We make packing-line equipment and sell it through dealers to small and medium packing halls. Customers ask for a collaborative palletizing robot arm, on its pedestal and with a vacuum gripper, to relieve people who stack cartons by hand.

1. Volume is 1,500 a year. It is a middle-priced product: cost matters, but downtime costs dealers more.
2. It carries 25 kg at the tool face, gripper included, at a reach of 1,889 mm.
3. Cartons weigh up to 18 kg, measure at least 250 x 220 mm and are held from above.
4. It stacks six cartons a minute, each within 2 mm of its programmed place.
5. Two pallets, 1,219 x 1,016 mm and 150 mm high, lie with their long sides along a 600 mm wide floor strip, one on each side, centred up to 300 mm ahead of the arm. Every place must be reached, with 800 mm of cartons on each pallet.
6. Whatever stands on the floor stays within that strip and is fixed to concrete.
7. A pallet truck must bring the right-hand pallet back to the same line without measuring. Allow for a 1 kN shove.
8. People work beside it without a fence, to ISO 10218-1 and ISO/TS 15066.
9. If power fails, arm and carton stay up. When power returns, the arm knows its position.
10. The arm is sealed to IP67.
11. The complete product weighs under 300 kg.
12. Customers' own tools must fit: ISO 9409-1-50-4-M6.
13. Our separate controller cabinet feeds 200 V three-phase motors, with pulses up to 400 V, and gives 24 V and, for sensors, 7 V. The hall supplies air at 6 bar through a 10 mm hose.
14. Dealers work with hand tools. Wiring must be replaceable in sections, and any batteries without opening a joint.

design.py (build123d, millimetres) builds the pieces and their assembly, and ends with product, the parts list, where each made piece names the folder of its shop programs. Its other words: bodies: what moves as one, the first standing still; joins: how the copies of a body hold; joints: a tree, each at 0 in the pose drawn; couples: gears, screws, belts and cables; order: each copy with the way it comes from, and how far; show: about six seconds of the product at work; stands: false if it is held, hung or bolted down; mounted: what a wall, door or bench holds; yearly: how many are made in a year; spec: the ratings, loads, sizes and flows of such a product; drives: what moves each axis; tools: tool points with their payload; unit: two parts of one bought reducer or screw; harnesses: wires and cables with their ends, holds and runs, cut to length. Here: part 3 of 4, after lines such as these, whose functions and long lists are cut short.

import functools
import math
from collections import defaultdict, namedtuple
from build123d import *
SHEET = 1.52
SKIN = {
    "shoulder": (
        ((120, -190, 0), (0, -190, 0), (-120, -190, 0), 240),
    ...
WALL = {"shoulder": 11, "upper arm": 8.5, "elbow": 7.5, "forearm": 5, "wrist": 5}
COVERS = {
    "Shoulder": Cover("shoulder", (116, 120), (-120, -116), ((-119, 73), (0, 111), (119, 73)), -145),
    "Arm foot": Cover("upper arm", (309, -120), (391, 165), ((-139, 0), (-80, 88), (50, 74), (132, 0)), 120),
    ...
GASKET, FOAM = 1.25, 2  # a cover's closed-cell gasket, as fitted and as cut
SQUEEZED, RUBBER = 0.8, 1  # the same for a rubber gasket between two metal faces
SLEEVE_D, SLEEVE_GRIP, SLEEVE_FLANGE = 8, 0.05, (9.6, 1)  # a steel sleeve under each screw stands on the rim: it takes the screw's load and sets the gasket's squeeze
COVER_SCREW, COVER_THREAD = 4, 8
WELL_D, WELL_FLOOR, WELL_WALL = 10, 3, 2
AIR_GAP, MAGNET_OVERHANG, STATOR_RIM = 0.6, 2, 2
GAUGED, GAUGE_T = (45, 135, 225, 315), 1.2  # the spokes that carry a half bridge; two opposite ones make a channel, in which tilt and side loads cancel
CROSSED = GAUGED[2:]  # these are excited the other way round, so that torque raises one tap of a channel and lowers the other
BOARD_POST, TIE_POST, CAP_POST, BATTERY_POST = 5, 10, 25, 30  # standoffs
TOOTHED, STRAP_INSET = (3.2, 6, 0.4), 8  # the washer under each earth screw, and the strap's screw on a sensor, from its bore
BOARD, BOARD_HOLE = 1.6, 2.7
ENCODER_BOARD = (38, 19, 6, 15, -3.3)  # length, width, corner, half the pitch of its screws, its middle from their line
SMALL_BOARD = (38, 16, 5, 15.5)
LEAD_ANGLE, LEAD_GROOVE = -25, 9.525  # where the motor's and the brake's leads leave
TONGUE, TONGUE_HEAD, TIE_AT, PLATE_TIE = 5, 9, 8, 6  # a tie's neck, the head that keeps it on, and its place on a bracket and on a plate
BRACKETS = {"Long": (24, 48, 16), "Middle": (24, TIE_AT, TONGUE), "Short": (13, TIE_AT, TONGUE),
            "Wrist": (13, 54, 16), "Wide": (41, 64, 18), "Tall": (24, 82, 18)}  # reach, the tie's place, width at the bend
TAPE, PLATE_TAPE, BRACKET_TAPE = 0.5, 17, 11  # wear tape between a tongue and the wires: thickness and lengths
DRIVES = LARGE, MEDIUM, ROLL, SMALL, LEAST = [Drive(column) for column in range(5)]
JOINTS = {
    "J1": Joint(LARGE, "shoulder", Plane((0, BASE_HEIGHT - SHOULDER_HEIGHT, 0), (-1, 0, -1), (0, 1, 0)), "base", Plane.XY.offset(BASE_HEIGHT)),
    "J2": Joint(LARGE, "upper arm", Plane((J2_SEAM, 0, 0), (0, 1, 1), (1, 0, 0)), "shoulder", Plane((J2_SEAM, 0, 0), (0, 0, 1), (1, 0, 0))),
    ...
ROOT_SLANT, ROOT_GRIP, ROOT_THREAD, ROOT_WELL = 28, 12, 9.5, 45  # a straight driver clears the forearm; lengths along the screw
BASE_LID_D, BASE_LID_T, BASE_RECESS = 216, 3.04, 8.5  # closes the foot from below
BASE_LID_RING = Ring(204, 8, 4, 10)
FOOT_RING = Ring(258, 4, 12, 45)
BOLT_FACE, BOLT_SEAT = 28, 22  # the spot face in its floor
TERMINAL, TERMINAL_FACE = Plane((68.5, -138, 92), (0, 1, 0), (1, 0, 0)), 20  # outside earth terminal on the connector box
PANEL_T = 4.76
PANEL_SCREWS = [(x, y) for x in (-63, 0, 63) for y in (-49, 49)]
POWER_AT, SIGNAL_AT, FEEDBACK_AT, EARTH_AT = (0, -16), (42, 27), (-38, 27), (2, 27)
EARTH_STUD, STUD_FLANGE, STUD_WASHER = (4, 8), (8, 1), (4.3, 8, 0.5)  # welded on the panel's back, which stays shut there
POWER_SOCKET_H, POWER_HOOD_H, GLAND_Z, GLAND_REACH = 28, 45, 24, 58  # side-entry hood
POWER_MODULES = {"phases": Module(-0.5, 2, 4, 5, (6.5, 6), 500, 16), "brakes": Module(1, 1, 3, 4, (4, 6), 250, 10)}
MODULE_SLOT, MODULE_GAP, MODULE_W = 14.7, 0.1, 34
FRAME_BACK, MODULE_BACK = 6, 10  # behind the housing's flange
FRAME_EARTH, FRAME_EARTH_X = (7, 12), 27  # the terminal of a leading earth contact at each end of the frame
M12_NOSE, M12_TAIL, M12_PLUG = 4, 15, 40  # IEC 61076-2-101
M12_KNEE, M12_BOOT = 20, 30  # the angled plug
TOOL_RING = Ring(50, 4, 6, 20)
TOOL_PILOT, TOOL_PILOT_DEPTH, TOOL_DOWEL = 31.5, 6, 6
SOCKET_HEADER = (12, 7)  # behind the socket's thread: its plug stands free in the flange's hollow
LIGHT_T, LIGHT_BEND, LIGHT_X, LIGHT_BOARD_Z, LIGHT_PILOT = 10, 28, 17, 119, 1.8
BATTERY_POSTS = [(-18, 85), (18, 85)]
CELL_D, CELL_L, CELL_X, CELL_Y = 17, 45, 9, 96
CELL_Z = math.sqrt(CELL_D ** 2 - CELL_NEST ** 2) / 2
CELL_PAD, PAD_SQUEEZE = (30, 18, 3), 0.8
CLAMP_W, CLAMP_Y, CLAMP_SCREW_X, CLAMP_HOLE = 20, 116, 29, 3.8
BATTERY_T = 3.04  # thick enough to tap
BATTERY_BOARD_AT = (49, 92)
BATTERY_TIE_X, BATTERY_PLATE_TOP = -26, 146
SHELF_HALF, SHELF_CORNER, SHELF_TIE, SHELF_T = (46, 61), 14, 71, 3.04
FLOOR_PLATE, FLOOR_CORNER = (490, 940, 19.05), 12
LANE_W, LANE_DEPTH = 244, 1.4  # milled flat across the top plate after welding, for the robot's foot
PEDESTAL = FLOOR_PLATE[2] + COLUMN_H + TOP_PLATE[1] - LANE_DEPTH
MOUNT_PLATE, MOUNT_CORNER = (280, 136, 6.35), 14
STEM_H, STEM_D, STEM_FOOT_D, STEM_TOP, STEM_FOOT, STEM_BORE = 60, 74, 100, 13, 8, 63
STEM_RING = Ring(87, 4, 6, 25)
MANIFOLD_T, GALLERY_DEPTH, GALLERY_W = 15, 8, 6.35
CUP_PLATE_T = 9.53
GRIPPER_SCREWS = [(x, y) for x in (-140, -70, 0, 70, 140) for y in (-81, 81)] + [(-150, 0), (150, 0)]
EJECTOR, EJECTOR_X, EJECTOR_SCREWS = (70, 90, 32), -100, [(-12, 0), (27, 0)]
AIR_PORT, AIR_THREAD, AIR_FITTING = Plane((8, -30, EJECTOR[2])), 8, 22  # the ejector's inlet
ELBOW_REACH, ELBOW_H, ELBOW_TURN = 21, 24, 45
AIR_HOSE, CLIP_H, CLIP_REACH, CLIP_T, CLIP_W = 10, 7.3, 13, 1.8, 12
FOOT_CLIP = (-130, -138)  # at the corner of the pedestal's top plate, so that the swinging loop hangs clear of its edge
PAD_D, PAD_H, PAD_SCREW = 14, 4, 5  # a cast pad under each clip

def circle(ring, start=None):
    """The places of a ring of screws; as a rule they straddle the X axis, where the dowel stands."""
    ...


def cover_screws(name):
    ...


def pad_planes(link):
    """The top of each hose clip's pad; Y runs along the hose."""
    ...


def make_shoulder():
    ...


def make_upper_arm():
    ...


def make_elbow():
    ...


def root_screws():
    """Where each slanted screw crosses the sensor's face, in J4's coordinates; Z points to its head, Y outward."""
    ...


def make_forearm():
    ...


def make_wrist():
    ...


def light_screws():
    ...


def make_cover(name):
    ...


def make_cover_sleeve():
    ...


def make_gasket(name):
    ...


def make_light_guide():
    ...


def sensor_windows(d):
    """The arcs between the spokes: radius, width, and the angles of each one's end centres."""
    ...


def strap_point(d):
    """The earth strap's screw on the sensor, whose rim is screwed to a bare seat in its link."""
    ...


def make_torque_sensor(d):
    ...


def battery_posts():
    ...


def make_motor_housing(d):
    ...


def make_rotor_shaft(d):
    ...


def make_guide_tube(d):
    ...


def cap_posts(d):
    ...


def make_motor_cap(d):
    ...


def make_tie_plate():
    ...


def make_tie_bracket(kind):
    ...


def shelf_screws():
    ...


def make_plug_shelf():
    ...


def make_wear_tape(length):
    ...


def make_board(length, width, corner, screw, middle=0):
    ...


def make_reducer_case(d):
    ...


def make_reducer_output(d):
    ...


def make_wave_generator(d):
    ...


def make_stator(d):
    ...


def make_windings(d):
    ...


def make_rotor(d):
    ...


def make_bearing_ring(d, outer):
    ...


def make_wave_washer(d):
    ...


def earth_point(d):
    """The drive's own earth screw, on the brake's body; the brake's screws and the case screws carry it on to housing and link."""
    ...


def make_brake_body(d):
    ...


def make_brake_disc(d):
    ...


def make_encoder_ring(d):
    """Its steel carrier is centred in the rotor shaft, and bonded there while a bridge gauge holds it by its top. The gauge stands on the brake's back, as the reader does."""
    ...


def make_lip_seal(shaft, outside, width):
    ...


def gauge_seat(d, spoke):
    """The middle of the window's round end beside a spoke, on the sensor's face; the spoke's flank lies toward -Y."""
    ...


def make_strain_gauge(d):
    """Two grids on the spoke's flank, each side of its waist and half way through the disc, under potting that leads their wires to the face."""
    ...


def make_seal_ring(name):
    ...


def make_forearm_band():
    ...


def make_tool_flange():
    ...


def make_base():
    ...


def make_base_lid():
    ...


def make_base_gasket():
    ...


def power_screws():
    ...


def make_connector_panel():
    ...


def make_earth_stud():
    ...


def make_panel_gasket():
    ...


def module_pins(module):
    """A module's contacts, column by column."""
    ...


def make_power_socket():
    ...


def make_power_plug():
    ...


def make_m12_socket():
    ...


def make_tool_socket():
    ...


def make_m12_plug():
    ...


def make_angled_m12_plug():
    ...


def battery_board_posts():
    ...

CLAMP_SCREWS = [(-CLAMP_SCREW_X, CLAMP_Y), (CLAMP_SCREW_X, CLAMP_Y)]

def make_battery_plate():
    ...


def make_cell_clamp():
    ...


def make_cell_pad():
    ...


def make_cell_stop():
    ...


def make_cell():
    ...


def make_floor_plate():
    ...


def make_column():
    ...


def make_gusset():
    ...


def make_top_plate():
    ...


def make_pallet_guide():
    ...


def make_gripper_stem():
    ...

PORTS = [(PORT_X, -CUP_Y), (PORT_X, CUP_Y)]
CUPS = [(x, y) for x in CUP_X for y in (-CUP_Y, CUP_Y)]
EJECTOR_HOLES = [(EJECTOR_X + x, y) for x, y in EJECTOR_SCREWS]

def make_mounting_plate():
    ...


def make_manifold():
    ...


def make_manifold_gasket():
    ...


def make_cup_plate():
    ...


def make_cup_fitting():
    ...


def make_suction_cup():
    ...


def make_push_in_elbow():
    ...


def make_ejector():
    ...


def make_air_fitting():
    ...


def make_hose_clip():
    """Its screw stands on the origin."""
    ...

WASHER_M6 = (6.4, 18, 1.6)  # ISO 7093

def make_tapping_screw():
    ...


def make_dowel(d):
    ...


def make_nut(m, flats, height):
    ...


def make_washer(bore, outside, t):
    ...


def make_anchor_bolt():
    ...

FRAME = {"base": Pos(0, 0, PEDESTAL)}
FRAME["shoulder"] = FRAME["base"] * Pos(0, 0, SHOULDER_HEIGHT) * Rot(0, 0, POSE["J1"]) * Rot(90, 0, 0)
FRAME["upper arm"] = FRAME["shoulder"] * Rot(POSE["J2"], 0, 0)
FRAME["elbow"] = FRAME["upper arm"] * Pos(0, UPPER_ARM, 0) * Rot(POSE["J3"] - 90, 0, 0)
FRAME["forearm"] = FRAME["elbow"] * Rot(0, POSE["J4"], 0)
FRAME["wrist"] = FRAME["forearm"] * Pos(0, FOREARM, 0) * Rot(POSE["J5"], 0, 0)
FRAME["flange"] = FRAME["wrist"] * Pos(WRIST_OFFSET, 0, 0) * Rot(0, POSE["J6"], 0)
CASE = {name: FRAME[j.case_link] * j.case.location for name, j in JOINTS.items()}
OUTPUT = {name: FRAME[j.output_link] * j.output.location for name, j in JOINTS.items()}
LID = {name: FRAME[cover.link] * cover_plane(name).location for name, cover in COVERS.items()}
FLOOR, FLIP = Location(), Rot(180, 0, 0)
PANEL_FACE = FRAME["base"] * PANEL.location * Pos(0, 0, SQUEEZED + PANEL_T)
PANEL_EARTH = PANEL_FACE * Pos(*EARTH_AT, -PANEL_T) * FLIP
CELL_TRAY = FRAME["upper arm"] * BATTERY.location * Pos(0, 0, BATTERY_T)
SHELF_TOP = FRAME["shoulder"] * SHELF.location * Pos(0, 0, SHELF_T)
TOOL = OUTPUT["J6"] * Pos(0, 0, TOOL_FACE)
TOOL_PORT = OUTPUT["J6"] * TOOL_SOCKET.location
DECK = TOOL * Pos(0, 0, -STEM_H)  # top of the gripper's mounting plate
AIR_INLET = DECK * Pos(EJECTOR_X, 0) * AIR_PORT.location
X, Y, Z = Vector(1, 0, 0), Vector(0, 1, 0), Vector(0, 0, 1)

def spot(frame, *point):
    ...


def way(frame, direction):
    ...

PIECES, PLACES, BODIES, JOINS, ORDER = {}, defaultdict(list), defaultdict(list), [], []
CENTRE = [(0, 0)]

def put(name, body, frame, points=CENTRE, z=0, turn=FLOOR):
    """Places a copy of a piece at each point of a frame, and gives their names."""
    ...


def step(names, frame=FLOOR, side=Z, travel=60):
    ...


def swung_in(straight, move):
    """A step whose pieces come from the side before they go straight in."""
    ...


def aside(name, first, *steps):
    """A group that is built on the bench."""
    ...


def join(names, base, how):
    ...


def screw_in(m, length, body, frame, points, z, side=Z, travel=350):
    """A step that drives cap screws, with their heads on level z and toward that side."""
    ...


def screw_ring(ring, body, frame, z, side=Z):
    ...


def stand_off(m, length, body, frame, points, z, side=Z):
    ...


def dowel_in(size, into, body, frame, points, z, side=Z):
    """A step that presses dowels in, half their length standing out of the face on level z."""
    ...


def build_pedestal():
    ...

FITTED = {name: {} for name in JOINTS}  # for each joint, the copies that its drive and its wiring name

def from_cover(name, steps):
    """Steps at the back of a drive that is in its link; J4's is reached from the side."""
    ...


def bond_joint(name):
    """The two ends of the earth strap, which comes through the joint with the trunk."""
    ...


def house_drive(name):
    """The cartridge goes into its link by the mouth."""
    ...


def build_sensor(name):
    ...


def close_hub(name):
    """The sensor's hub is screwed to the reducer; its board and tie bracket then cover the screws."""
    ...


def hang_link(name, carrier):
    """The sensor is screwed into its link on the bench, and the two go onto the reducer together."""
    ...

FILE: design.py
def build_battery():
    arm = "upper arm"
    clamp = put("Cell clamp", arm, CELL_TRAY, [(0, CLAMP_Y)])
    clamp = aside("cell clamp", clamp, step(join(put("Cell pad", arm, CELL_TRAY, [(0, CLAMP_Y)], CELL_Z + CELL_D / 2 - PAD_SQUEEZE), clamp, "glue"), CELL_TRAY, -Z))
    plate = put("Battery plate", arm, CELL_TRAY, z=-BATTERY_T)
    tray = aside("battery", plate,
                 step(join(put("Cell stop", arm, CELL_TRAY, [(0, CELL_Y)]), plate, "glue"), CELL_TRAY),
                 stand_off(2.5, BOARD_POST, arm, CELL_TRAY, battery_board_posts(), 0),
                 step(put("Battery board", arm, CELL_TRAY, [BATTERY_BOARD_AT], BOARD_POST, Rot(0, 0, 90)), CELL_TRAY),
                 screw_in(2.5, 5, arm, CELL_TRAY, battery_board_posts(), BOARD_POST + BOARD),
                 step(put("Backup cell", arm, CELL_TRAY, [(-CELL_X, CELL_Y), (CELL_X, CELL_Y)], CELL_Z, Rot(-90, 0, 0)), CELL_TRAY),
                 step(clamp, CELL_TRAY),
                 screw_in(3, 5, arm, CELL_TRAY, CLAMP_SCREWS, SHEET))
    return [stand_off(4, BATTERY_POST, arm, CASE["J2"], battery_posts(), LARGE.z_step),
            {"put": tray, "path": [way(CELL_TRAY, move) for move in ((0, 0, 38), (0, -18, 16), (0, -30, 24), (0, 0, 120))]},
            screw_in(4, 8, arm, CELL_TRAY, BATTERY_POSTS, 0)]


def build_panel():
    """The base's harness is made up on the connector panel."""
    sockets = {"Signal socket": SIGNAL_AT, "Feedback socket": FEEDBACK_AT, "Power socket": POWER_AT}
    under_lid, terminal = BASE_RECESS - SQUEEZED - BASE_LID_T, FRAME["base"] * TERMINAL.location
    plate = put("Connector panel", "base", PANEL_FACE, z=-PANEL_T)
    panel = aside("connector panel", plate,
                  step(join(put("Earth stud", "base", PANEL_EARTH), plate, "weld"), PANEL_EARTH),  # stud welded before the powder coat
                  step([put(name, "base", PANEL_FACE, [at])[0] for name, at in sockets.items()], PANEL_FACE),
                  screw_in(4, 8, "base", PANEL_FACE, power_screws(), 4),
                  step(put("Socket nut", "base", PANEL_FACE, [SIGNAL_AT, FEEDBACK_AT], -PANEL_T, FLIP), PANEL_FACE, -Z),
                  step(put("Toothed washer M4", "base", PANEL_EARTH, z=STUD_FLANGE[1]), PANEL_EARTH),
                  step(put("Nut M4", "base", PANEL_EARTH, z=STUD_FLANGE[1] + STUD_WASHER[2]), PANEL_EARTH))
    return [step(put("Panel gasket", "base", PANEL_FACE, z=-PANEL_T - SQUEEZED), PANEL_FACE), step(panel, PANEL_FACE),
            screw_in(4, 12, "base", PANEL_FACE, PANEL_SCREWS, 0),
            step(put("Washer M6", "base", terminal), terminal), screw_in(6, 10, "base", terminal, CENTRE, WASHER_M6[2]),
            *bond_joint("J1"),
            step(put("Base gasket", "base", FRAME["base"], z=BASE_RECESS - RUBBER), side=-Z),
            step(put("Base lid", "base", FRAME["base"], z=under_lid), side=-Z),
            screw_ring(BASE_LID_RING, "base", FRAME["base"], under_lid, -Z)]


def build_arm():
    lower_arm = aside("lower arm", CASTING["upper arm"], *house_drive("J2"), *build_battery(), *house_drive("J3"),
                      *hang_link("J2", CASTING["shoulder"]), *house_drive("J1"), *hang_link("J1", CASTING["base"]), *build_panel())
    ORDER.extend([
        step(lower_arm),
        *(swung_in(step(put("Washer M12", "base", FRAME["base"], [at], BOLT_SEAT)), (*at, 0)) for at in circle(FOOT_RING)),
        *(swung_in(screw_in(FOOT_RING.m, FOOT_RING.length, "base", FRAME["base"], [at], BOLT_SEAT + 2.5, travel=70), (*at, 0)) for at in circle(FOOT_RING)),
        *hang_link("J3", CASTING["elbow"]), *bond_joint("J2"), *bond_joint("J3"),
        *house_drive("J4"), step(build_sensor("J4"), OUTPUT["J4"], -Z, 160), *close_hub("J4"), *bond_joint("J4"),
        step(CASTING["forearm"], OUTPUT["J4"], -Z, 80),  # over its harness, which is already tied and plugged on J4's sensor
        *(screw_in(ROLL.link_ring.m, ROLL.link_ring.length, "forearm", OUTPUT["J4"] * screw.location, CENTRE, ROOT_GRIP) for screw in root_screws()),
        {"put": put("Forearm band", "forearm", OUTPUT["J4"]), "in_place": "threaded"},  # it is stretched over the forearm's head and slid down to its neck
        *house_drive("J5"), *hang_link("J5", CASTING["wrist"]), *bond_joint("J5"),
        *house_drive("J6"), step(build_sensor("J6"), OUTPUT["J6"], -Z, 120), *close_hub("J6")])

def close_arm():
    """After the harnesses: tool flange, the controller's plugs, motor caps and covers."""
    flange = aside("tool flange", put("Tool flange", "flange", OUTPUT["J6"]), step(put("Tool socket", "flange", TOOL_PORT), TOOL_PORT))
    ORDER.extend([
        step(flange, OUTPUT["J6"], -Z), screw_ring(LEAST.link_ring, "flange", OUTPUT["J6"], LEAST.z_link_web, -Z),
        step(join(put("Power plug", "base", PANEL_FACE, [POWER_AT], POWER_SOCKET_H), ["Power socket-1"], "snap"), PANEL_FACE),
        step(put("Signal plug", "base", PANEL_FACE, [SIGNAL_AT], M12_NOSE) + put("Feedback plug", "base", PANEL_FACE, [FEEDBACK_AT], M12_NOSE), PANEL_FACE)])
    ORDER.extend([step(put("Plug shelf", "shoulder", SHELF_TOP, z=-SHELF_T), SHELF_TOP), screw_in(3, 8, "shoulder", SHELF_TOP, shelf_screws(), 0, travel=120)])
    for name, (d, link, *_) in list(JOINTS.items())[1:]:
        steps = [step(put(f"Motor cap {d.back}", link, CASE[name], z=d.z_skirt), CASE[name], Z, 40 if name == "J4" else 120),
                 screw_in(3, 8, link, CASE[name], cap_posts(d), d.z_cap, travel=12 if name == "J4" else 120)]
        ORDER.extend(from_cover(name, steps))
    for name, (link, *_) in COVERS.items():
        lid, cover = LID[name], put(f"{name} cover", link, LID[name])
        steps = [step(join(put("Cover sleeve", link, lid, cover_screws(name)), cover, "press"), lid, Z, 100)]
        if name == "Shoulder":
            steps += [step(join(put("Light guide", link, lid, [(0, LIGHT_T / 2)], 0, Rot(90, 0, 0)), cover, "glue"), lid),
                      step(put("Light board", link, lid, [(LIGHT_X, 0)], LIGHT_BOARD_Z - BOARD, Rot(0, 0, 90)), lid, -Z, 130),
                      step(put("Tapping screw", link, lid, light_screws(), LIGHT_BOARD_Z - BOARD, FLIP), lid, -Z, 130)]
        ORDER.extend([step(put(f"{name} gasket", link, lid), lid, Z, 100), step(aside(f"{name.lower()} cover", cover, *steps), lid, Z, 100),
                      screw_in(COVER_SCREW, 12, link, lid, cover_screws(name), GASKET + WELL_FLOOR + SLEEVE_FLANGE[1])])


MANIFOLD_Z = -MOUNT_PLATE[2] - MANIFOLD_T
CUP_Z = MANIFOLD_Z - SQUEEZED - CUP_PLATE_T


def build_gripper():
    body, top = "flange", -MOUNT_PLATE[2]
    cups = [put("Cup fitting", body, DECK, [at], CUP_Z) + put("Suction cup", body, DECK, [at], CUP_Z) for at in CUPS]
    stem = put("Gripper stem", body, TOOL)
    head = aside("gripper", put("Cup plate", body, DECK, z=CUP_Z),
                 step(put("Manifold gasket", body, DECK, z=MANIFOLD_Z - SQUEEZED), DECK),
                 step(put("Manifold", body, DECK, z=MANIFOLD_Z), DECK),
                 step(put("Washer M6", body, DECK, GRIPPER_SCREWS, top), DECK),
                 screw_in(6, 25, body, DECK, GRIPPER_SCREWS, top + WASHER_M6[2]),
                 step(put("Mounting plate", body, DECK, z=top), DECK),
                 *(step(put("Push-in elbow", body, DECK, [port], top, Rot(0, 0, 180 + math.copysign(ELBOW_TURN, port[1]))), DECK) for port in PORTS),
                 step(put("Ejector", body, DECK, [(EJECTOR_X, 0)]), DECK),
                 screw_in(5, 50, body, DECK, EJECTOR_HOLES, EJECTOR[2]),
                 step(put("Air fitting", body, AIR_INLET), AIR_INLET),
                 step(stem, DECK),
                 screw_ring(STEM_RING, body, DECK, STEM_FOOT),
                 dowel_in(TOOL_DOWEL, stem, body, TOOL, [(TOOL_RING.pcd / 2, 0)], 0),
                 *(step(cup, DECK, -Z) for cup in cups))
    ORDER.extend([step(head, TOOL, -Z), screw_ring(TOOL_RING, body, TOOL, -STEM_TOP, -Z), step(put("Tool plug", body, TOOL_PORT, z=M12_NOSE), TOOL_PORT)])


build_pedestal()
CASTING = {link: put(link.capitalize(), link, FRAME[link]) for link in ("base", *SKIN)}
build_arm()
close_arm()
build_gripper()

# ---- Wiring. The amplifiers, the stop circuit and all supplies are in the controller's own cabinet:
#   200 V, three phases  one amplifier for each motor, 7.8 A at J1 and J2 down to 0.9 A at J6, by the power socket's 500 V 16 A module to the joint's plug pair
#                        peaks of a second are 1.4 to 1.9 times that; the pulses are as high as the amplifiers' DC bus, 340 V and up to 400 V in braking
#   earth                from the two leading earth contacts of the power socket's frame to the connector panel's stud and to each drive's earth screw
#                        a strap without plugs across each of J1 to J5 earths every link a second way: 0.05 ohm from the wrist to the base
#   24 V brakes          one output for each brake, 0.8 A, by the power socket's 12-pin module and through the motor's plug pair
#   stop circuit         category 1: the motors slow the arm first; then the amplifiers and the brakes' outputs are cut
#   7 V, 0.6 A           the six encoder boards and six torque boards, by the feedback socket; each board has its own regulators
#   RS-485               a screened twisted pair for each encoder, and one along the six torque boards; all are terminated, and their screens earthed on the socket's shell
#   3 V backup           two fused cells in the upper arm keep the encoders' turn counters awake, 30 uA in all
#   24 V, 0.5 A          the gripper's ejector, with outputs for suction and blow-off, by the signal and tool sockets; 20 mA for the status light
#                        GRIPPED is also its IO-Link line, which gives each circuit's vacuum and chooses the circuits
FLEX = "PTFE flex 600 V"  # every single wire of the trunk: fine-stranded for torsion, and insulated for the motors' voltage
STRAP_AWG = 18  # the thinnest earth strap
SUPPLY = ("+7V", "GND")
PAIR, PAIR_D = ("A", "B", "SCREEN"), 1.6
BRIDGES = [(f"+3V3_{k}", f"S{k}{sign}", "GND") for k in (1, 2) for sign in "+-"]
BOARD_AMPS = {"encoder": 0.075, "torque": 0.025}
TOOL_LINES = (("+24V", "brown", 0.5), ("SUCTION", "white", 0.1), ("0V", "blue", 0.5), ("GRIPPED", "black", 0.1), ("BLOW_OFF", "grey", 0.1))  # M12 pins 1 to 5
TRUNK_R = {"J1": 6, "J2": 5.3, "J3": 4.4, "J4": 3.4, "J5": 3.2, "J6": 2.1}  # of the bundle in its ties
FREE = {  # free length of each run
    # through the joints, where the loose wires twist along the axis by 770 (J1, J2) to 1,100 (J3, J6) degrees a metre
    "J1 front, J1 back": 300, "J2 front, J2 back": 300, "J3 front, J3 back": 252, "J4 front, J4 back": 226, "J5 front, J5 back": 211, "J6 front, J6 back": 208,
    # inside the links
    "cell 1, socket 1": 80, "cell 2, socket 2": 60, "earth splice, J1 front": 135, "elbow motors, J4 back": 120, "elbow signals, J4 back": 125, "feedback, J1 front": 180,
    "J1 back, shelf in": 145, "J2 back, battery": 170, "J2 back, tray": 145, "J3 front, elbow motors": 120, "J3 front, elbow signals": 135, "J4 front, J5 back": 550,
    "J5 front, wrist signals": 135, "J6 front, tool": 85, "J6 torque, link": 29, "motors' earth contact, earth splice": 37, "panel's earth contact, earth": 95,
    "phases, J1 front": 170, "brakes, J1 front": 170, "shelf in, light": 300, "shelf in, shoulder large motors": 65, "shelf in, shoulder motors": 75, "shelf in, shoulder signals": 80,
    "shelf out, J2 front": 75, "shoulder large motors, shelf out": 65, "shoulder motors, shelf out": 75, "shoulder signals, shelf out": 80, "signal, J1 front": 180,
    "tray, J3 back": 855, "wrist signals, J6 back": 175,
    # branches to motors and boards
    "J1 back, J1 motor": 105, "J1 back, J1 post": 100, "J1 front, J1 torque": 90, "J1 post, J1 encoder": 85, "J2 back, J2 motor": 105, "J2 back, J2 post": 100,
    "J2 front, J2 torque": 90, "J2 post, J2 encoder": 85, "J3 back, J3 motor": 195, "J3 back, J3 post": 150, "J3 front, J3 torque": 40, "J3 front, J4 motor": 95,
    "J3 post, J3 encoder": 75, "J4 back, J4 post": 75, "J4 front, J4 torque": 80, "J4 post, J4 encoder": 47, "J5 back, J5 motor": 80, "J5 back, J5 post": 78,
    "J5 front, J5 torque": 90, "J5 front, J6 motor": 150, "J5 post, J5 encoder": 47, "J6 back, J6 post": 145, "J6 front, J6 torque": 30, "J6 post, J6 encoder": 44,
    # earth straps
    "J1 front, J1 front strap": 135, "J2 front, J2 front strap": 135, "J3 front, J3 front strap": 90, "J4 front, J4 front strap": 125, "J5 front, J5 front strap": 130,
    "J1 back, J1 back strap": 70, "J2 back, J2 back strap": 70, "J3 back, J3 back strap": 170, "J4 back, J4 back strap": 60, "J5 back, J5 back strap": 90,
    # the drives' own leads
    "brake 20, plug 20": 42, "earth 20, plug 20": 44, "motor 20, plug 20": 45, "brake 25, plug 25": 40, "earth 25, plug 25": 45, "motor 25, plug 25": 41,
    "brake 40, plug 40": 50, "earth 40, plug 40": 50, "motor 40, plug 40": 50, "brake 50, plug 50": 60, "earth 50, plug 50": 65, "motor 50, plug 50": 55,
    # outside the arm
    "air, clip 1": 1130, "clip 1, clip 2": 1750, "clip 2, clip 3": 233, "clip 3, clip 4": 232, "clip 4, clip 5": 1250, "clip 5, clip 6": 620, "clip 6, ejector": 600,
    "Feedback cable, end": 1170, "Power cable, end": 1110, "Signal cable, end": 1260, "Tool cable, end": 72, "Vacuum hose 1, end": 200, "Vacuum hose 2, end": 205,
}
GAUGE_LEADS = {50: (72, 62, 90), 40: (58, 50, 75), 32: (50, 42, 65), 25: (45, 34, 55), 20: (38, 28, 48)}  # near gauge to plug, far gauge to glue, glue to plug
HARNESSES = []


def end(copy, by, frame, at, out, row=None, **more):
    return {"on": copy, "by": by, "at": spot(frame, at), "out": way(frame, out), **({"row": way(frame, row)} if row else {}), **more}


def tie(copy, frame, at, along, **more):
    return {"tie": copy, "at": spot(frame, at), "along": way(frame, along), **more}


def run(start, finish, frame=FLOOR, *points):
    return [start, FREE[f"{start}, {finish}"], *(spot(frame, point) for point in points), finish]


def braided(*via):
    return {"via": run(*via), "cover": "braid"}


def polar(radius, angle, z):
    return Vector(radius, 0, z).rotate(Axis.Z, angle)


def motor_lines(name):
    """Net, wire and current for the six ways of a joint's plug pair."""
    d = JOINTS[name].drive
    phases = [(f"{name} {phase}", f"AWG{d.awg} {FLEX} {colour}", d.amps) for phase, colour in zip("UVW", ("red", "white", "black"))]
    return [*phases, ("PE", f"AWG{d.awg} {FLEX} green-yellow", 0), (f"{name} brake", f"AWG24 {FLEX} yellow", 0.8), (f"{name} brake return", f"AWG24 {FLEX} blue", 0.8)]


def motor_plug(name, side, **more):
    """One half of the plug pair, which lies across the motor housing's open side."""
    d = JOINTS[name].drive
    kind, lift, y = ("Mini-Fit 2x3", 4.9, 0) if d.back > SMALL.size else ("Micro-Fit 2x3", 3.6, 8)
    return end(FITTED[name]["Motor housing"][0], kind, CASE[name] * Rot(0, 0, 12 if d is LEAST else 0), (d.barrel_d / 2 + lift, y, d.z_brake - 2), side * Y, Z, **more)


def wire_units(name):
    """The leads that motor and brake come with."""
    d, case, got, r = JOINTS[name].drive, CASE[name], FITTED[name], JOINTS[name].drive.barrel_d / 2
    motor, earth, brake, plug = (f"{part} {d.back}" for part in ("motor", "earth", "brake", "plug"))
    leads = (f"{motor}.1", f"{motor}.2", f"{motor}.3", f"{earth}.1", f"{brake}.1", f"{brake}.2")
    radial = polar(1, LEAD_ANGLE, 0)
    HARNESSES.append({
        "name": f"{name} leads", "after": got["Earth screw"][0],
        "ends": {motor: end(got["Windings"][0], "lead", case, polar(d.stator_d / 2 - STATOR_RIM, LEAD_ANGLE, d.z_leads + 1), radial, Z.cross(radial), pitch=2.1 if d is LARGE else 1.4),
                 brake: end(got["Brake body"][0], "lead", case, polar(d.brake_d / 2, LEAD_ANGLE, d.z_brake + 8), radial, Z, pitch=1.2),
                 earth: end(got["Earth screw"][0], "ring M3", case, (*earth_point(d), d.z_encoder + TOOTHED[2]), polar(1, -55, 0), Z),
                 plug: motor_plug(name, -1, mates=f"{TRUNK[section_of(f'{name} motor')]['name']}.{name} motor")},
        "runs": [run(motor, plug, case, polar(r + 10, LEAD_ANGLE + 4, d.z_leads + 6)), run(brake, plug, case, polar(r + 9, LEAD_ANGLE + 4, d.z_brake)),
                 run(earth, plug, case, polar(r + 7, LEAD_ANGLE + 2, d.z_brake + 6))],
        "wires": [[net, leads[pin - 1], f"{plug}.{pin}", wire, amps] for pin, (net, wire, amps) in enumerate(motor_lines(name), 1)]})


def wire_gauges(name):
    """The four gauges' leads end in one plug; those from across the sensor are glued down on its hub."""
    d, face, got = JOINTS[name].drive, OUTPUT[name] * Pos(0, 0, -JOINTS[name].drive.sink), FITTED[name]
    radius, width, _ = sensor_windows(d)
    near, far, on = GAUGE_LEADS[d.size]
    ends = {f"gauge {spoke}": end(copy, "lead", OUTPUT[name] * gauge_seat(d, spoke), (0, (GAUGE_T - width) / 2, 0), -Z, X, pitch=0.75) for spoke, copy in zip(GAUGED, got["Strain gauge"])}
    ends["amplifier"] = {"board": got["Torque board"][0], "ref": "J2"}
    holds, runs = {}, []
    for side, dab, close, across in ((1, "right", GAUGED[0], GAUGED[3]), (-1, "left", GAUGED[1], GAUGED[2])):
        holds[dab] = {"by": "glue", "on": got["Torque sensor"][0], "at": spot(face, side * (d.hub_d / 2 - 2), 0, -0.8), "along": way(face, Y)}
        over = spot(face, side * 10, d.amplifier_y, -14 if d is LEAST else -17)
        runs += [[f"gauge {close}", near, over, "amplifier"], [f"gauge {across}", far, spot(face, side * 0.85 * radius, -radius / 2, -6), dab, on, over, "amplifier"]]
    colours = {1: "red", 2: "white", 3: "black"}
    leads = [(net, f"gauge {spoke}.{lead}", colours[lead]) for spoke, bridge in zip(GAUGED[::2] + GAUGED[1::2], BRIDGES)
             for net, lead in zip(bridge, (3, 2, 1) if spoke in CROSSED else (1, 2, 3))]
    HARNESSES.append({"name": f"{name} gauges", "after": got["Bracket screws"][0], "ends": ends, "holds": holds, "runs": runs,
                      "wires": [[net, lead, f"amplifier.{pin}", f"AWG32 PTFE {colour}", 0.002] for pin, (net, lead, colour) in enumerate(leads, 1)]})


# The trunk is four harnesses, parted by plug pairs behind the shoulder, elbow and wrist covers. Each is tied and plugged while its place is still open,
# and is changed by itself when its twisting wires have done their hours
EARTH_NUT = "Nut M4-1"
TRUNK = BASE_LOOM, UPPER_LOOM, FOREARM_LOOM, WRIST_LOOM = [
    {"name": name, "after": after, "ends": {}, "holds": {}, "runs": [], "wires": [], "cables": []}
    for name, after in (("Base", EARTH_NUT), *((name, FITTED[joint]["Bracket screws"][0]) for name, joint in (("Upper arm", "J3"), ("Forearm", "J4"), ("Wrist", "J6"))))]
TAKEN = defaultdict(int)  # ways in use, of each plug that several lines share


def section_of(plug):
    return next(k for k, loom in enumerate(TRUNK) if plug in loom["ends"])


def take(plug, count=1):
    """A plug with its next free pins."""
    TAKEN[plug] += count
    return plug, *range(TAKEN[plug] - count + 1, TAKEN[plug] + 1)


def legs(start, finish, kind):
    """Parts a line, given as a plug and its pins at each end, at the trunk's plug pairs."""
    first, last = section_of(start[0]), section_of(finish[0])
    partings = (f"shoulder {kind}", *(f"{place} {kind.split()[-1]}" for place in ("elbow", "wrist")))
    stops = [start, *(take(plug, len(start) - 1) for plug in partings[first:last]), finish]
    return list(zip(TRUNK[first:], stops, stops[1:]))


def connect(net, start, finish, wire, amps, kind="signals"):
    for loom, here, there in legs(start, finish, kind):
        loom["wires"].append([net, "{}.{}".format(*here), "{}.{}".format(*there), wire, amps])


def connect_pair(start, finish, line=""):
    for loom, here, there in legs(start, finish, "signals"):
        nets = [f"{line}{net}>{net}" if line and there == finish else line + net for net in PAIR]
        loom["cables"].append({"kind": "2x0.05 screened twisted pair, robot cable 600 V", "d": PAIR_D, "from": here[0], "to": there[0],
                               "cores": [[net, str(a), str(b), colour, 0.02] for net, a, b, colour in zip(nets, here[1:], there[1:], ("white", "blue", "grey"))]})


def part(loom, name, copy, kind, frame, at, along, row, after):
    """A plug pair between a harness and the next."""
    loom["ends"][name] = end(copy, kind, frame, at, -along, row, after=after)
    TRUNK[TRUNK.index(loom) + 1]["ends"][name] = end(copy, kind, frame, at, along, row, after=after, mates=f"{loom['name']}.{name}")


def cross_joint(name, loom, motor_loom):
    """The trunk's wires lie loose and greased in the guide tube, and twist between a tie on the sensor and a tie on the brake or its mast; they branch at those ties."""
    d, case, output, got, r = JOINTS[name].drive, CASE[name], OUTPUT[name], FITTED[name], TRUNK_R[name] + TAPE
    front, back, post, over = f"{name} front", f"{name} back", f"{name} post", d.z_encoder + TIE_POST + SHEET + r
    reach, height, _ = BRACKETS[d.bracket]
    later = {"J1": "@connector panel", "J5": got["Bracket screws"][0]}  # these two are threaded after their harness is laid
    after = {"after": later.get(name, loom["after"])}
    if d.mast:
        top = d.z_encoder + TIE_POST + BRACKETS[d.mast][1]
        rear, along, bend = (d.reader_x - BRACKETS[d.mast][0] - r, 0, top), Z, []
        to_post = [(12, -6, top + 15), (28, -10, top - 5), (d.reader_x, -3, d.z_cap + 2), (d.reader_x - 9, -15, d.z_cap - 8)]
        to_motor = [(14, 10, top + 16), (42, 20, top), (d.barrel_d / 2 + 8, 36, d.z_cap)]
        to_strap = to_motor
    else:
        rear, along, bend = (d.reader_x + PLATE_TIE, 0, over), X, [(0.3 * d.reader_x, 0, over - 4)]
        to_post = [(d.reader_x + 19, -10, over), (d.reader_x + 5, -19, over)]
        to_motor = [(d.barrel_d / 2 + 8, 10, over - 3)]
        to_strap = [(d.strap_at[0] + 18, 5, over - 2), (d.strap_at[0] + 22, d.strap_at[1] + 8, d.z_encoder + 6)]
        if d is SMALL:  # its screw lies beyond the cap's post, in the open
            to_strap = [(d.reader_x + 19, 10, over), (d.reader_x + 5, 21, over), (12, d.cap_y + 4, d.z_encoder + 5)]
    # Each tie goes round the bundle, the tape and the steel tongue under it
    loom["holds"][front] = tie(got["Bracket tape"][0], output, (0, reach - d.amplifier_y + r, -d.sink - height), Z, **after)
    loom["holds"][back] = tie(got["Plate tape"][0], case, rear, along, **after)
    loom["holds"][post] = {"by": "tape", "on": got["Cap posts"][0], "at": spot(case, 0, 4.5 - d.cap_y, d.z_encoder + 21), "along": way(case, X), **after}  # clear of the rotor
    loom["ends"].update({f"{name} {kind}": {"board": got[f"{kind.capitalize()} board"][0], "ref": "J1", **after} for kind in BOARD_AMPS})
    loom["runs"] += [run(front, back, case, (0, 0, d.z_flange), (0, 0, d.z_encoder - d.reader_x / 2), *bend),
                     run(back, post, case, *to_post),
                     run(post, f"{name} encoder", case, (4 - d.reader_x, -12, d.z_encoder + 22)),
                     run(front, f"{name} torque", output, (-2, d.amplifier_y / 2 - 3, -d.sink - height - (10 if d is LEAST else 16)))]
    motor_loom["ends"][f"{name} motor"] = motor_plug(name, 1, **({} if name == "J5" else after))  # J5's is plugged as its drive goes in
    if motor_loom is loom:
        loom["runs"].append(run(back, f"{name} motor", case, *to_motor, (d.barrel_d / 2 + 10, 30, d.z_brake + 8)))
    if d.strap_at:
        (x, y), straps = strap_point(d), (f"{front} strap", f"{back} strap")
        for strap, (screw,), frame, at, heading, side in ((straps[0], got["front strap"], output, (x, y, -d.sink - TOOTHED[2]), -70, -Z),
                                                          (straps[1], got["back strap"], case, (*d.strap_at, d.z_encoder + TOOTHED[2]), 25, Z)):
            loom["ends"][strap] = end(screw, "ring M3", frame, at, polar(1, heading, 0), side, after=screw)
        loom["runs"] += [run(front, straps[0], output, (x / 2, reach - d.amplifier_y - 3, -d.sink - height - 16), (x + 6, -22, -d.sink - 16)),
                         run(back, straps[1], case, *to_strap)]
        loom["wires"].append(["PE", *(f"{strap}.1" for strap in straps), f"AWG{min(d.awg, STRAP_AWG)} {FLEX} green-yellow", 0])


def lay_trunk():
    for name, loom, motor_loom in zip(JOINTS, (0, 1, 1, 2, 2, 3), (0, 1, 1, 1, 2, 2)):
        cross_joint(name, TRUNK[loom], TRUNK[motor_loom])
    base, shoulder, upper, elbow, forearm, wrist, _ = FRAME.values()

    def round_socket(at, count, tags=0):
        pins = {str(k + 1): polar(4, 360 * k / count, -M12_TAIL) for k in range(count)} | {f"shell {k + 1}": polar(7, 360 * k / tags, -M12_TAIL) for k in range(tags)}
        return PANEL_FACE, (*at, -M12_TAIL), -Z, {pin: spot(PANEL_FACE, Vector(at) + place) for pin, place in pins.items()}

    for name, (*place, pins) in (("signal", round_socket(SIGNAL_AT, 12)), ("feedback", round_socket(FEEDBACK_AT, 17, tags=7))):
        BASE_LOOM["ends"][name] = end(f"{name.capitalize()} socket-1", "solder", *place, pins=pins)
    insert = PANEL_FACE * Pos(*POWER_AT, -MODULE_BACK)
    for name, module in POWER_MODULES.items():
        BASE_LOOM["ends"][name] = end("Power socket-1", "ferrule", insert, (module.middle * MODULE_SLOT, 0), -Z, amps=module.amps,
                                      pins={str(pin): spot(insert, place) for pin, place in enumerate(module_pins(module), 1)})
    BASE_LOOM["ends"].update({
        "motors' earth contact": end("Power socket-1", "ferrule", insert, (-FRAME_EARTH_X, 0), -Z),
        "panel's earth contact": end("Power socket-1", "ferrule", insert, (FRAME_EARTH_X, 0), -Z),
        "earth splice": {"by": "splice", "at": spot(insert, -25, -4, -40), "along": way(insert, Z)},
        "earth": end("Earth stud-1", "ring M4", PANEL_EARTH, (0, 0, STUD_FLANGE[1] + STUD_WASHER[2]), X, Z),
        "light": {"board": "Light board-1", "ref": "J1"}})
    UPPER_LOOM["ends"]["battery"] = {"board": "Battery board-1", "ref": "J3"}
    WRIST_LOOM["ends"]["link"] = {"by": "splice", "body": "flange", "at": spot(OUTPUT["J6"], 20, -2, -13), "along": way(OUTPUT["J6"], X)}
    WRIST_LOOM["ends"]["tool"] = end("Tool socket-1", "JST GH 5", TOOL_PORT, (0, 0, -M12_TAIL - SOCKET_HEADER[1]), -Z, X)

    BASE_LOOM["holds"]["shelf in"], UPPER_LOOM["holds"]["shelf out"] = (
        tie("Plug shelf-1", SHELF_TOP, (side * SHELF_TIE, 0, TRUNK_R["J2"] + TAPE), X, after="Plug shelf-1") for side in (-1, 1))
    UPPER_LOOM["holds"]["tray"] = tie("Battery plate-1", CELL_TRAY, (BATTERY_TIE_X, BATTERY_PLATE_TOP + PLATE_TIE, TRUNK_R["J2"]), Y)
    for lines, kind, y, lift in (("large motors", "Mini-Fit 2x6", 0, 4.9), ("motors", "Micro-Fit 2x9", 31, 3.6), ("signals", "DF11 2x13", -31, 2.6)):
        part(BASE_LOOM, f"shoulder {lines}", "Plug shelf-1", kind, SHELF_TOP, (0, y, lift), X, Y, "Plug shelf-1")
        BASE_LOOM["runs"].append(run("shelf in", f"shoulder {lines}"))
        UPPER_LOOM["runs"].append(run(f"shoulder {lines}", "shelf out"))
    for lines, kind, x, lift in (("motors", "Micro-Fit 2x6", 66, 5), ("signals", "DF11 2x10", 40, 3.2)):
        part(UPPER_LOOM, f"elbow {lines}", "Elbow-1", kind, elbow, (x, SKIN["elbow"][0][2][1] + WALL["elbow"] + lift, 0), Z, X, FOREARM_LOOM["after"])
        UPPER_LOOM["runs"].append(run("J3 front", f"elbow {lines}", elbow, (72, -16, -16), (x, -52, -34)))
        FOREARM_LOOM["runs"].append(run(f"elbow {lines}", "J4 back", elbow, (x + 4, -52, 34), (58, -20, 16)))
    part(FOREARM_LOOM, "wrist signals", "Wrist-1", "DF11 2x7", wrist, (125, 0, 59.5), Y, X, WRIST_LOOM["after"])

    BASE_LOOM["runs"] += [
        run("phases", "J1 front", base, (-4, -70, 34), (0, -30, 32)),
        run("brakes", "J1 front", base, (9, -70, 34), (4, -30, 32)),
        run("signal", "J1 front", base, (30, -95, 70), (8, -35, 38)),
        run("feedback", "J1 front", base, (-30, -95, 70), (-8, -35, 38)),
        run("motors' earth contact", "earth splice"), run("earth splice", "J1 front", base, (-8, -35, 32)),
        braided("J1 back", "shelf in", shoulder, (-62, -58, -60), (-92, -48, -46), (-99, -41, -16)),
        run("shelf in", "light", shoulder, (-30, -10, 0), (-10, 30, -30))]
    UPPER_LOOM["runs"] += [
        braided("shelf out", "J2 front"),
        braided("J2 back", "tray", upper, (361, 72, 52), (337, 118, 38)),
        braided("tray", "J3 back", upper, (290, 400, 0), (296, 760, 0), (340, 880, 0), (357, 928, 0)),
        run("J2 back", "battery", upper, (367, 72, 50), (357, 92, 0), (345, 94, -42)),
        run("J3 front", "J4 motor", elbow, (72, 8, 22), (56, 26, 40))]
    FOREARM_LOOM["runs"] += [
        braided("J4 front", "J5 back", forearm, (0, 300, 0), (-25, 600, 0), (-34, 690, 0)),
        run("J5 front", "J6 motor", wrist, (160, 4, -14), (150, 14, -42), (148, 54, -46)),
        run("J5 front", "wrist signals", wrist, (161, -8, 12), (146, -30, 30), (127, -28, 46))]
    WRIST_LOOM["runs"] += [
        run("wrist signals", "J6 back", wrist, (132, 26, 50), (158, 12, 50), (178, -40, 32), (183, -59, 13)),
        run("J6 front", "tool", OUTPUT["J6"], (7, -3, -21), (15, -12, -17), (8, -23, -14), (-5, -20, -14), (-10, -7, -15)),  # a service loop: it is plugged with the flange 60 mm off
        run("J6 torque", "link", OUTPUT["J6"], (7, 5, -20))]


def connect_trunk():
    for name, joint in JOINTS.items():
        for pin, (net, wire, amps) in enumerate(motor_lines(name), 1):
            source = ("earth splice", 1) if net == "PE" else take("brakes" if "brake" in net else "phases")
            connect(net, source, (f"{name} motor", pin), wire, amps, "large motors" if joint.drive.back > SMALL.size else "motors")
    connect("PE", ("motors' earth contact", 1), ("earth splice", 1), f"AWG14 {FLEX} green-yellow", 0)
    supply, bus, amps = take("feedback", 2), (*take("feedback", 2), "shell 7"), len(JOINTS) * sum(BOARD_AMPS.values())
    for k, name in enumerate(JOINTS, 1):
        for kind in ("torque", "encoder") if name < "J3" else ("encoder", "torque"):
            for net, source, pin, colour in zip(SUPPLY, supply[1:], (1, 2), ("red", "black")):
                stops = [(supply[0], source), *([("battery", 3), ("battery", 4)] if (net, supply[0]) == ("GND", "J2 encoder") else []), (f"{name} {kind}", pin)]
                for start, finish in zip(stops[::2], stops[1::2]):
                    connect(net, start, finish, f"AWG26 {FLEX} {colour}", round(amps, 3))
            supply, amps = (f"{name} {kind}", 3, 4), amps - BOARD_AMPS[kind]
        connect_pair((*take("feedback", 2), f"shell {k}"), (f"{name} encoder", 5, 6, 7), f"{name} ")
        connect_pair(bus, (f"{name} torque", 5, 6, 7))
        bus = (f"{name} torque", 8, 9, 10)
    for start, finish in ((("J1 encoder", 8), ("battery", 1)), (("battery", 2), ("J2 encoder", 8)), *(((f"J{k} encoder", 9), (f"J{k + 1} encoder", 8)) for k in range(2, 6))):
        connect("VBAT", start, finish, f"AWG26 {FLEX} orange", 0.01)
    for net, pin in (("A", 8), ("END>A", 11)):  # this link switches the last board's terminator in
        connect(net, ("J6 torque", pin), ("link", 1), f"AWG26 {FLEX} white", 0.02)
    for pin, (net, colour, amps) in enumerate(TOOL_LINES, 1):
        connect(net, take("signal"), ("tool", pin), f"AWG26 {FLEX} {colour}", amps)
    for pin, (net, colour) in enumerate((("LAMP", "violet"), ("0V", "blue")), 1):
        connect(net, take("signal"), ("light", pin), f"AWG26 {FLEX} {colour}", 0.02)
    HARNESSES.extend(TRUNK)
    ends = {name: BASE_LOOM["ends"].pop(name) for name in ("panel's earth contact", "earth")}
    HARNESSES.append({"name": "Panel earth", "after": EARTH_NUT, "ends": ends, "runs": [run(*ends, PANEL_FACE, (30, 5, -40), (26, 27, -20))],
                      "wires": [["PE", *(f"{name}.1" for name in ends), f"AWG14 {FLEX} green-yellow"]]})


def wire_cells():
    for k, side in enumerate((-1, 1), 1):
        cell, socket = f"cell {k}", f"socket {k}"
        HARNESSES.append({
            "name": f"Cell {k}", "after": "@battery",
            "ends": {cell: end(f"Backup cell-{k}", "lead", CELL_TRAY, (side * CELL_X, CELL_Y, CELL_Z + 4), -Y, X, pitch=1.5),
                     socket: {"board": "Battery board-1", "ref": f"J{k}", "keyed": "either cell may take either socket"}},
            "runs": [run(cell, socket, CELL_TRAY, (side * CELL_X + 8, 84 + 3 * side, 17), (42, 90 + 5 * side, 24))],
            "wires": [[f"CELL{k}", f"{cell}.1", f"{socket}.1", "AWG26 red", 0.01], ["GND", f"{cell}.2", f"{socket}.2", "AWG26 black", 0.01]]})


def wire_outside():
    """The three cables to the controller, and the gripper's cable and hoses."""
    def cable(name, start, finish, frame, points, **kind):
        HARNESSES.append({"name": name, "ends": {name: start, "end": finish}, "runs": [run(name, "end", frame, *points)], "cables": [{**kind, "from": name, "to": "end"}]})

    def onward(x, d):
        return {"by": "open", "at": (x, 40, d / 2), "out": -Y}

    cable("Power cable", end("Power socket-1", "heavy-duty", PANEL_FACE, (POWER_AT[0] - GLAND_REACH, POWER_AT[1], POWER_SOCKET_H + GLAND_Z), -X, drawn="Power plug-1"),
          onward(-256, 15), FLOOR, [(-180, -205, PEDESTAL - 20), (-240, -170, 400), (-250, -160, 100), (-256, -60, 15)], kind="black robot power cable 600 V", d=15, amps=LARGE.amps)
    for name, at, pins, x, out in (("Feedback", FEEDBACK_AT, 17, -269, -190), ("Signal", SIGNAL_AT, 12, -278, -206)):
        cable(f"{name} cable", end(f"{name} socket-1", f"M12 {pins}", PANEL_FACE, (at[0] - M12_BOOT, at[1], M12_NOSE + M12_KNEE), -X, drawn=f"{name} plug-1"), onward(x, 6), FLOOR,
              [(at[0] - 80, out, PEDESTAL + 95), (-210, out, PEDESTAL + 20), (x, -170, 400), (x, -160, 100), (x, -60, 12)], kind="black screened signal cable", d=6, amps=0.6)
    cable("Tool cable", end("Tool socket-1", "M12 5", TOOL_PORT, (0, 0, M12_NOSE + M12_PLUG), Z, drawn="Tool plug-1"),
          end("Ejector-1", "lead", DECK, (EJECTOR_X - 14, 28, EJECTOR[2]), Z), DECK, [(-116, 12, 66)], kind="yellow sensor cable", d=4.5, amps=0.5)
    for k, (port, side) in enumerate(zip(PORTS, (-1, 1)), 1):
        mouth = polar(1, 180 + side * ELBOW_TURN, 0)
        cable(f"Vacuum hose {k}", end("Ejector-1", "fitting", DECK, (EJECTOR_X + EJECTOR[0] / 2, -side * 38, 22), X),
              end(f"Push-in elbow-{k}", "fitting", DECK, Vector(*port, ELBOW_H - MOUNT_PLATE[2]) + mouth * ELBOW_REACH, mouth),
              DECK, [(0, -side * 47, 24), (33, -side * 33, 24), (58, 0, 22 + 5 * side)], kind="yellow PU hose", d=6)


def dress_arm():
    """The ejector's air hose: a loop behind the pedestal for J1 and J2, one under the elbow for J3 and J4, one behind the wrist for J5, and one over the gripper for J6."""
    holds, (base, _, upper, _, forearm, wrist, _) = {}, FRAME.values()
    on_pads = [(link, FRAME[link] * plane.location) for link in SKIN for plane in pad_planes(link)]
    for k, (link, seat) in enumerate([("base", base * Pos(*FOOT_CLIP, LANE_DEPTH)), *on_pads], 1):
        clip = put("Hose clip", link, seat)
        ORDER.extend([step(clip, seat), screw_in(PAD_SCREW, 10, link, seat, CENTRE, CLIP_T, travel=60)])
        holds[f"clip {k}"] = {"by": clip[0], "at": spot(seat, -CLIP_REACH, 0, CLIP_H), "along": way(seat, Y)}
    HARNESSES.append({
        "name": "Air hose", "holds": holds,
        "ends": {"air": {"by": "open", "at": (-238, 290, FLOOR_PLATE[2] + AIR_HOSE / 2), "out": -Y}, "ejector": end("Air fitting-1", "fitting", AIR_INLET, (0, 0, AIR_FITTING), Z)},
        "runs": [run("air", "clip 1", FLOOR, (-220, 120, 60), (-170, 30, 400), (-158, -18, PEDESTAL - 60)),
                 run("clip 1", "clip 2", base, (-120, -270, -90), (40, -230, -320), (220, -90, -160), (290, 110, 250)),
                 run("clip 2", "clip 3"), run("clip 3", "clip 4"),
                 run("clip 4", "clip 5", upper, (200, 800, 70), (135, 680, 40), (110, 470, -10), (60, 420, -130), (20, 580, -220), (10, 740, -320)),
                 run("clip 5", "clip 6", forearm, (40, 600, -90), (100, 640, -20), (150, 670, 30)),
                 run("clip 6", "ejector", wrist, (160, 170, -100), (90, 170, -110), (50, 100, -50), (65, 105, 25))],
        "cables": [{"kind": "black PU air hose", "d": AIR_HOSE, "from": "air", "to": "ejector"}]})


lay_trunk()
connect_trunk()
for name in JOINTS:
    wire_units(name)
    wire_gauges(name)
wire_cells()
wire_outside()
dress_arm()


def copies(name, piece):
    return [place * piece for place in PLACES[name]]


if __name__ == "__main__":
    assembly = Compound(children=[
        *copies("Base", make_base()),  # Base
        *copies("Base lid", make_base_lid()),  # Base lid
        *copies("Base gasket", make_base_gasket()),  # Base gasket
        *copies("Shoulder", make_shoulder()),  # Shoulder
        *copies("Upper arm", make_upper_arm()),  # Upper arm
        *copies("Elbow", make_elbow()),  # Elbow
        *copies("Forearm", make_forearm()),  # Forearm
        *copies("Wrist", make_wrist()),  # Wrist
        *copies("Shoulder cover", make_cover("Shoulder")),  # Shoulder cover
        *copies("Shoulder gasket", make_gasket("Shoulder")),  # Shoulder gasket
        *copies("Arm foot cover", make_cover("Arm foot")),  # Arm foot cover
        *copies("Arm foot gasket", make_gasket("Arm foot")),  # Arm foot gasket
        *copies("Arm head cover", make_cover("Arm head")),  # Arm head cover
        *copies("Arm head gasket", make_gasket("Arm head")),  # Arm head gasket
        *copies("Elbow cover", make_cover("Elbow")),  # Elbow cover
        *copies("Elbow gasket", make_gasket("Elbow")),  # Elbow gasket
        *copies("Forearm cover", make_cover("Forearm")),  # Forearm cover
        *copies("Forearm gasket", make_gasket("Forearm")),  # Forearm gasket
        *copies("Wrist cover", make_cover("Wrist")),  # Wrist cover
        *copies("Wrist gasket", make_gasket("Wrist")),  # Wrist gasket
        *copies("J1 seal ring", make_seal_ring("J1")),  # J1 seal ring
        *copies("J6 seal ring", make_seal_ring("J6")),  # J6 seal ring
        *copies("Torque sensor 50", make_torque_sensor(LARGE)),  # Torque sensor 50
        *copies("Motor housing 50", make_motor_housing(LARGE)),  # Motor housing 50
        *copies("Rotor shaft 50", make_rotor_shaft(LARGE)),  # Rotor shaft 50
        *copies("Guide tube 50", make_guide_tube(LARGE)),  # Guide tube 50

        *copies("Motor cap 50", make_motor_cap(LARGE)),  # Motor cap 50
        *copies("Torque sensor 40", make_torque_sensor(MEDIUM)),  # Torque sensor 40
        *copies("Motor housing 40", make_motor_housing(MEDIUM)),  # Motor housing 40
        *copies("Rotor shaft 40", make_rotor_shaft(MEDIUM)),  # Rotor shaft 40
        *copies("Guide tube 40", make_guide_tube(MEDIUM)),  # Guide tube 40
        *copies("Motor cap 40", make_motor_cap(MEDIUM)),  # Motor cap 40
        *copies("Torque sensor 32", make_torque_sensor(ROLL)),  # Torque sensor 32
        *copies("Motor housing 32", make_motor_housing(ROLL)),  # Motor housing 32
        *copies("Rotor shaft 32", make_rotor_shaft(ROLL)),  # Rotor shaft 32
        *copies("Guide tube 32", make_guide_tube(ROLL)),  # Guide tube 32
        *copies("Torque sensor 25", make_torque_sensor(SMALL)),  # Torque sensor 25
        *copies("Motor housing 25", make_motor_housing(SMALL)),  # Motor housing 25
        *copies("Rotor shaft 25", make_rotor_shaft(SMALL)),  # Rotor shaft 25
        *copies("Guide tube 25", make_guide_tube(SMALL)),  # Guide tube 25
        *copies("Motor cap 25", make_motor_cap(SMALL)),  # Motor cap 25
        *copies("Torque sensor 20", make_torque_sensor(LEAST)),  # Torque sensor 20
        *copies("Motor housing 20", make_motor_housing(LEAST)),  # Motor housing 20
        *copies("Rotor shaft 20", make_rotor_shaft(LEAST)),  # Rotor shaft 20
        *copies("Guide tube 20", make_guide_tube(LEAST)),  # Guide tube 20
        *copies("Motor cap 20", make_motor_cap(LEAST)),  # Motor cap 20
        *copies("Forearm band", make_forearm_band()),  # Forearm band
        *copies("Tool flange", make_tool_flange()),  # Tool flange
        *copies("Tie plate", make_tie_plate()),  # Tie plate
        *copies("Long tie bracket", make_tie_bracket("Long")),  # Long tie bracket
        *copies("Middle tie bracket", make_tie_bracket("Middle")),  # Middle tie bracket
        *copies("Short tie bracket", make_tie_bracket("Short")),  # Short tie bracket
        *copies("Wrist tie bracket", make_tie_bracket("Wrist")),  # Wrist tie bracket
        *copies("Wide tie bracket", make_tie_bracket("Wide")),  # Wide tie bracket
        *copies("Tall tie bracket", make_tie_bracket("Tall")),  # Tall tie bracket
        *copies("Plug shelf", make_plug_shelf()),  # Plug shelf
        *copies("Battery plate", make_battery_plate()),  # Battery plate
        *copies("Cell clamp", make_cell_clamp()),  # Cell clamp
        *copies("Encoder board", make_board(*ENCODER_BOARD)),  # Encoder board
        *copies("Torque board", make_board(*SMALL_BOARD)),  # Torque board
        *copies("Battery board", make_board(*SMALL_BOARD)),  # Battery board
        *copies("Light board", make_board(*SMALL_BOARD)),  # Light board
        *copies("Light guide", make_light_guide()),  # Light guide
        *copies("Cell pad", make_cell_pad()),  # Cell pad
        *copies("Cell stop", make_cell_stop()),  # Cell stop
        *copies("Connector panel", make_connector_panel()),  # Connector panel
        *copies("Panel gasket", make_panel_gasket()),  # Panel gasket
        *copies("Floor plate", make_floor_plate()),  # Floor plate
        *copies("Column", make_column()),  # Column
        *copies("Gusset", make_gusset()),  # Gusset
        *copies("Top plate", make_top_plate()),  # Top plate
        *copies("Pallet guide", make_pallet_guide()),  # Pallet guide
        *copies("Gripper stem", make_gripper_stem()),  # Gripper stem
        *copies("Mounting plate", make_mounting_plate()),  # Mounting plate
        *copies("Manifold", make_manifold()),  # Manifold
        *copies("Manifold gasket", make_manifold_gasket()),  # Manifold gasket
        *copies("Cup plate", make_cup_plate()),  # Cup plate
        *copies("Reducer case 50", make_reducer_case(LARGE)),  # Reducer case 50
        *copies("Reducer output 50", make_reducer_output(LARGE)),  # Reducer output 50
        *copies("Wave generator 50", make_wave_generator(LARGE)),  # Wave generator 50
        *copies("Stator 50", make_stator(LARGE)),  # Stator 50
        *copies("Windings 50", make_windings(LARGE)),  # Windings 50
        *copies("Rotor 50", make_rotor(LARGE)),  # Rotor 50
        *copies("Bearing outer ring 50", make_bearing_ring(LARGE, outer=True)),  # Bearing outer ring 50
        *copies("Bearing inner ring 50", make_bearing_ring(LARGE, outer=False)),  # Bearing inner ring 50
        *copies("Wave washer 50", make_wave_washer(LARGE)),  # Wave washer 50
        *copies("Brake body 50", make_brake_body(LARGE)),  # Brake body 50
        *copies("Brake disc 50", make_brake_disc(LARGE)),  # Brake disc 50
        *copies("Encoder ring 50", make_encoder_ring(LARGE)),  # Encoder ring 50
        *copies("Reducer case 40", make_reducer_case(MEDIUM)),  # Reducer case 40
        *copies("Reducer output 40", make_reducer_output(MEDIUM)),  # Reducer output 40
        *copies("Wave generator 40", make_wave_generator(MEDIUM)),  # Wave generator 40
        *copies("Stator 40", make_stator(MEDIUM)),  # Stator 40
        *copies("Windings 40", make_windings(MEDIUM)),  # Windings 40
        *copies("Rotor 40", make_rotor(MEDIUM)),  # Rotor 40
        *copies("Bearing outer ring 40", make_bearing_ring(MEDIUM, outer=True)),  # Bearing outer ring 40
        *copies("Bearing inner ring 40", make_bearing_ring(MEDIUM, outer=False)),  # Bearing inner ring 40
        *copies("Wave washer 40", make_wave_washer(MEDIUM)),  # Wave washer 40
        *copies("Brake body 40", make_brake_body(MEDIUM)),  # Brake body 40
        *copies("Brake disc 40", make_brake_disc(MEDIUM)),  # Brake disc 40
        *copies("Encoder ring 40", make_encoder_ring(MEDIUM)),  # Encoder ring 40
        *copies("Reducer case 32", make_reducer_case(ROLL)),  # Reducer case 32
        *copies("Reducer output 32", make_reducer_output(ROLL)),  # Reducer output 32
        *copies("Wave generator 32", make_wave_generator(ROLL)),  # Wave generator 32
        *copies("Stator 32", make_stator(ROLL)),  # Stator 32
        *copies("Windings 32", make_windings(ROLL)),  # Windings 32
        *copies("Rotor 32", make_rotor(ROLL)),  # Rotor 32
        *copies("Reducer case 25", make_reducer_case(SMALL)),  # Reducer case 25
        *copies("Reducer output 25", make_reducer_output(SMALL)),  # Reducer output 25
        *copies("Wave generator 25", make_wave_generator(SMALL)),  # Wave generator 25
        *copies("Stator 25", make_stator(SMALL)),  # Stator 25
        *copies("Windings 25", make_windings(SMALL)),  # Windings 25
        *copies("Rotor 25", make_rotor(SMALL)),  # Rotor 25
        *copies("Bearing outer ring 25", make_bearing_ring(SMALL, outer=True)),  # Bearing outer ring 25
        *copies("Bearing inner ring 25", make_bearing_ring(SMALL, outer=False)),  # Bearing inner ring 25
        *copies("Wave washer 25", make_wave_washer(SMALL)),  # Wave washer 25
        *copies("Brake body 25", make_brake_body(SMALL)),  # Brake body 25
        *copies("Brake disc 25", make_brake_disc(SMALL)),  # Brake disc 25
        *copies("Encoder ring 25", make_encoder_ring(SMALL)),  # Encoder ring 25
        *copies("Reducer case 20", make_reducer_case(LEAST)),  # Reducer case 20
        *copies("Reducer output 20", make_reducer_output(LEAST)),  # Reducer output 20
        *copies("Wave generator 20", make_wave_generator(LEAST)),  # Wave generator 20
        *copies("Stator 20", make_stator(LEAST)),  # Stator 20
        *copies("Windings 20", make_windings(LEAST)),  # Windings 20
        *copies("Rotor 20", make_rotor(LEAST)),  # Rotor 20
        *copies("Bearing outer ring 20", make_bearing_ring(LEAST, outer=True)),  # Bearing outer ring 20
        *copies("Bearing inner ring 20", make_bearing_ring(LEAST, outer=False)),  # Bearing inner ring 20
        *copies("Wave washer 20", make_wave_washer(LEAST)),  # Wave washer 20
        *copies("Brake body 20", make_brake_body(LEAST)),  # Brake body 20
        *copies("Brake disc 20", make_brake_disc(LEAST)),  # Brake disc 20
        *copies("Encoder ring 20", make_encoder_ring(LEAST)),  # Encoder ring 20
        *copies("Lip seal 200", make_lip_seal(*LARGE.seal)),  # Lip seal 200
        *copies("Lip seal 150", make_lip_seal(*MEDIUM.seal)),  # Lip seal 150
        *copies("Lip seal 130", make_lip_seal(*ROLL.seal)),  # Lip seal 130
        *copies("Lip seal 100", make_lip_seal(*SMALL.seal)),  # Lip seal 100
        *copies("Lip seal 80", make_lip_seal(*LEAST.seal)),  # Lip seal 80
        *copies("Backup cell", make_cell()),  # Backup cell
        *copies("Power socket", make_power_socket()),  # Power socket
        *copies("Power plug", make_power_plug()),  # Power plug
        *copies("Signal socket", make_m12_socket()),  # Signal socket
        *copies("Signal plug", make_angled_m12_plug()),  # Signal plug
        *copies("Feedback socket", make_m12_socket()),  # Feedback socket
        *copies("Feedback plug", make_angled_m12_plug()),  # Feedback plug
        *copies("Tool socket", make_tool_socket()),  # Tool socket
        *copies("Tool plug", make_m12_plug()),  # Tool plug
        *copies("Socket nut", make_nut(16, 19, 3)),  # Socket nut
        *copies("Anchor bolt", make_anchor_bolt()),  # Anchor bolt
        *copies("Cup fitting", make_cup_fitting()),  # Cup fitting
        *copies("Suction cup", make_suction_cup()),  # Suction cup
        *copies("Push-in elbow", make_push_in_elbow()),  # Push-in elbow
        *copies("Ejector", make_ejector()),  # Ejector
        *copies("Air fitting", make_air_fitting()),  # Air fitting
        *copies("Hose clip", make_hose_clip()),  # Hose clip
        *copies("Cover sleeve", make_cover_sleeve()),  # Cover sleeve
        *copies("Plate tape", make_wear_tape(PLATE_TAPE)),  # Plate tape
        *copies("Bracket tape", make_wear_tape(BRACKET_TAPE)),  # Bracket tape
        *copies("Washer M12", make_washer(13, 24, 2.5)),  # Washer M12
        *copies("Washer M6", make_washer(*WASHER_M6)),  # Washer M6
        *copies("Toothed washer", make_washer(*TOOTHED)),  # Toothed washer
        *copies("Toothed washer M4", make_washer(*STUD_WASHER)),  # Toothed washer M4
        *copies("Earth stud", make_earth_stud()),  # Earth stud
        *copies("Nut M4", make_nut(4, 7, 3.2)),  # Nut M4
        *copies("Tapping screw", make_tapping_screw()),  # Tapping screw
        *copies("Strain gauge 50", make_strain_gauge(LARGE)),  # Strain gauge 50
        *copies("Strain gauge 40", make_strain_gauge(MEDIUM)),  # Strain gauge 40
        *copies("Strain gauge 32", make_strain_gauge(ROLL)),  # Strain gauge 32
        *copies("Strain gauge 25", make_strain_gauge(SMALL)),  # Strain gauge 25
        *copies("Strain gauge 20", make_strain_gauge(LEAST)),  # Strain gauge 20
        *copies("Dowel 2.5", make_dowel(2.5)),  # Dowel 2.5
        *copies("Dowel 3", make_dowel(3)),  # Dowel 3
        *copies("Dowel 4", make_dowel(4)),  # Dowel 4
        *copies("Dowel 6", make_dowel(6)),  # Dowel 6
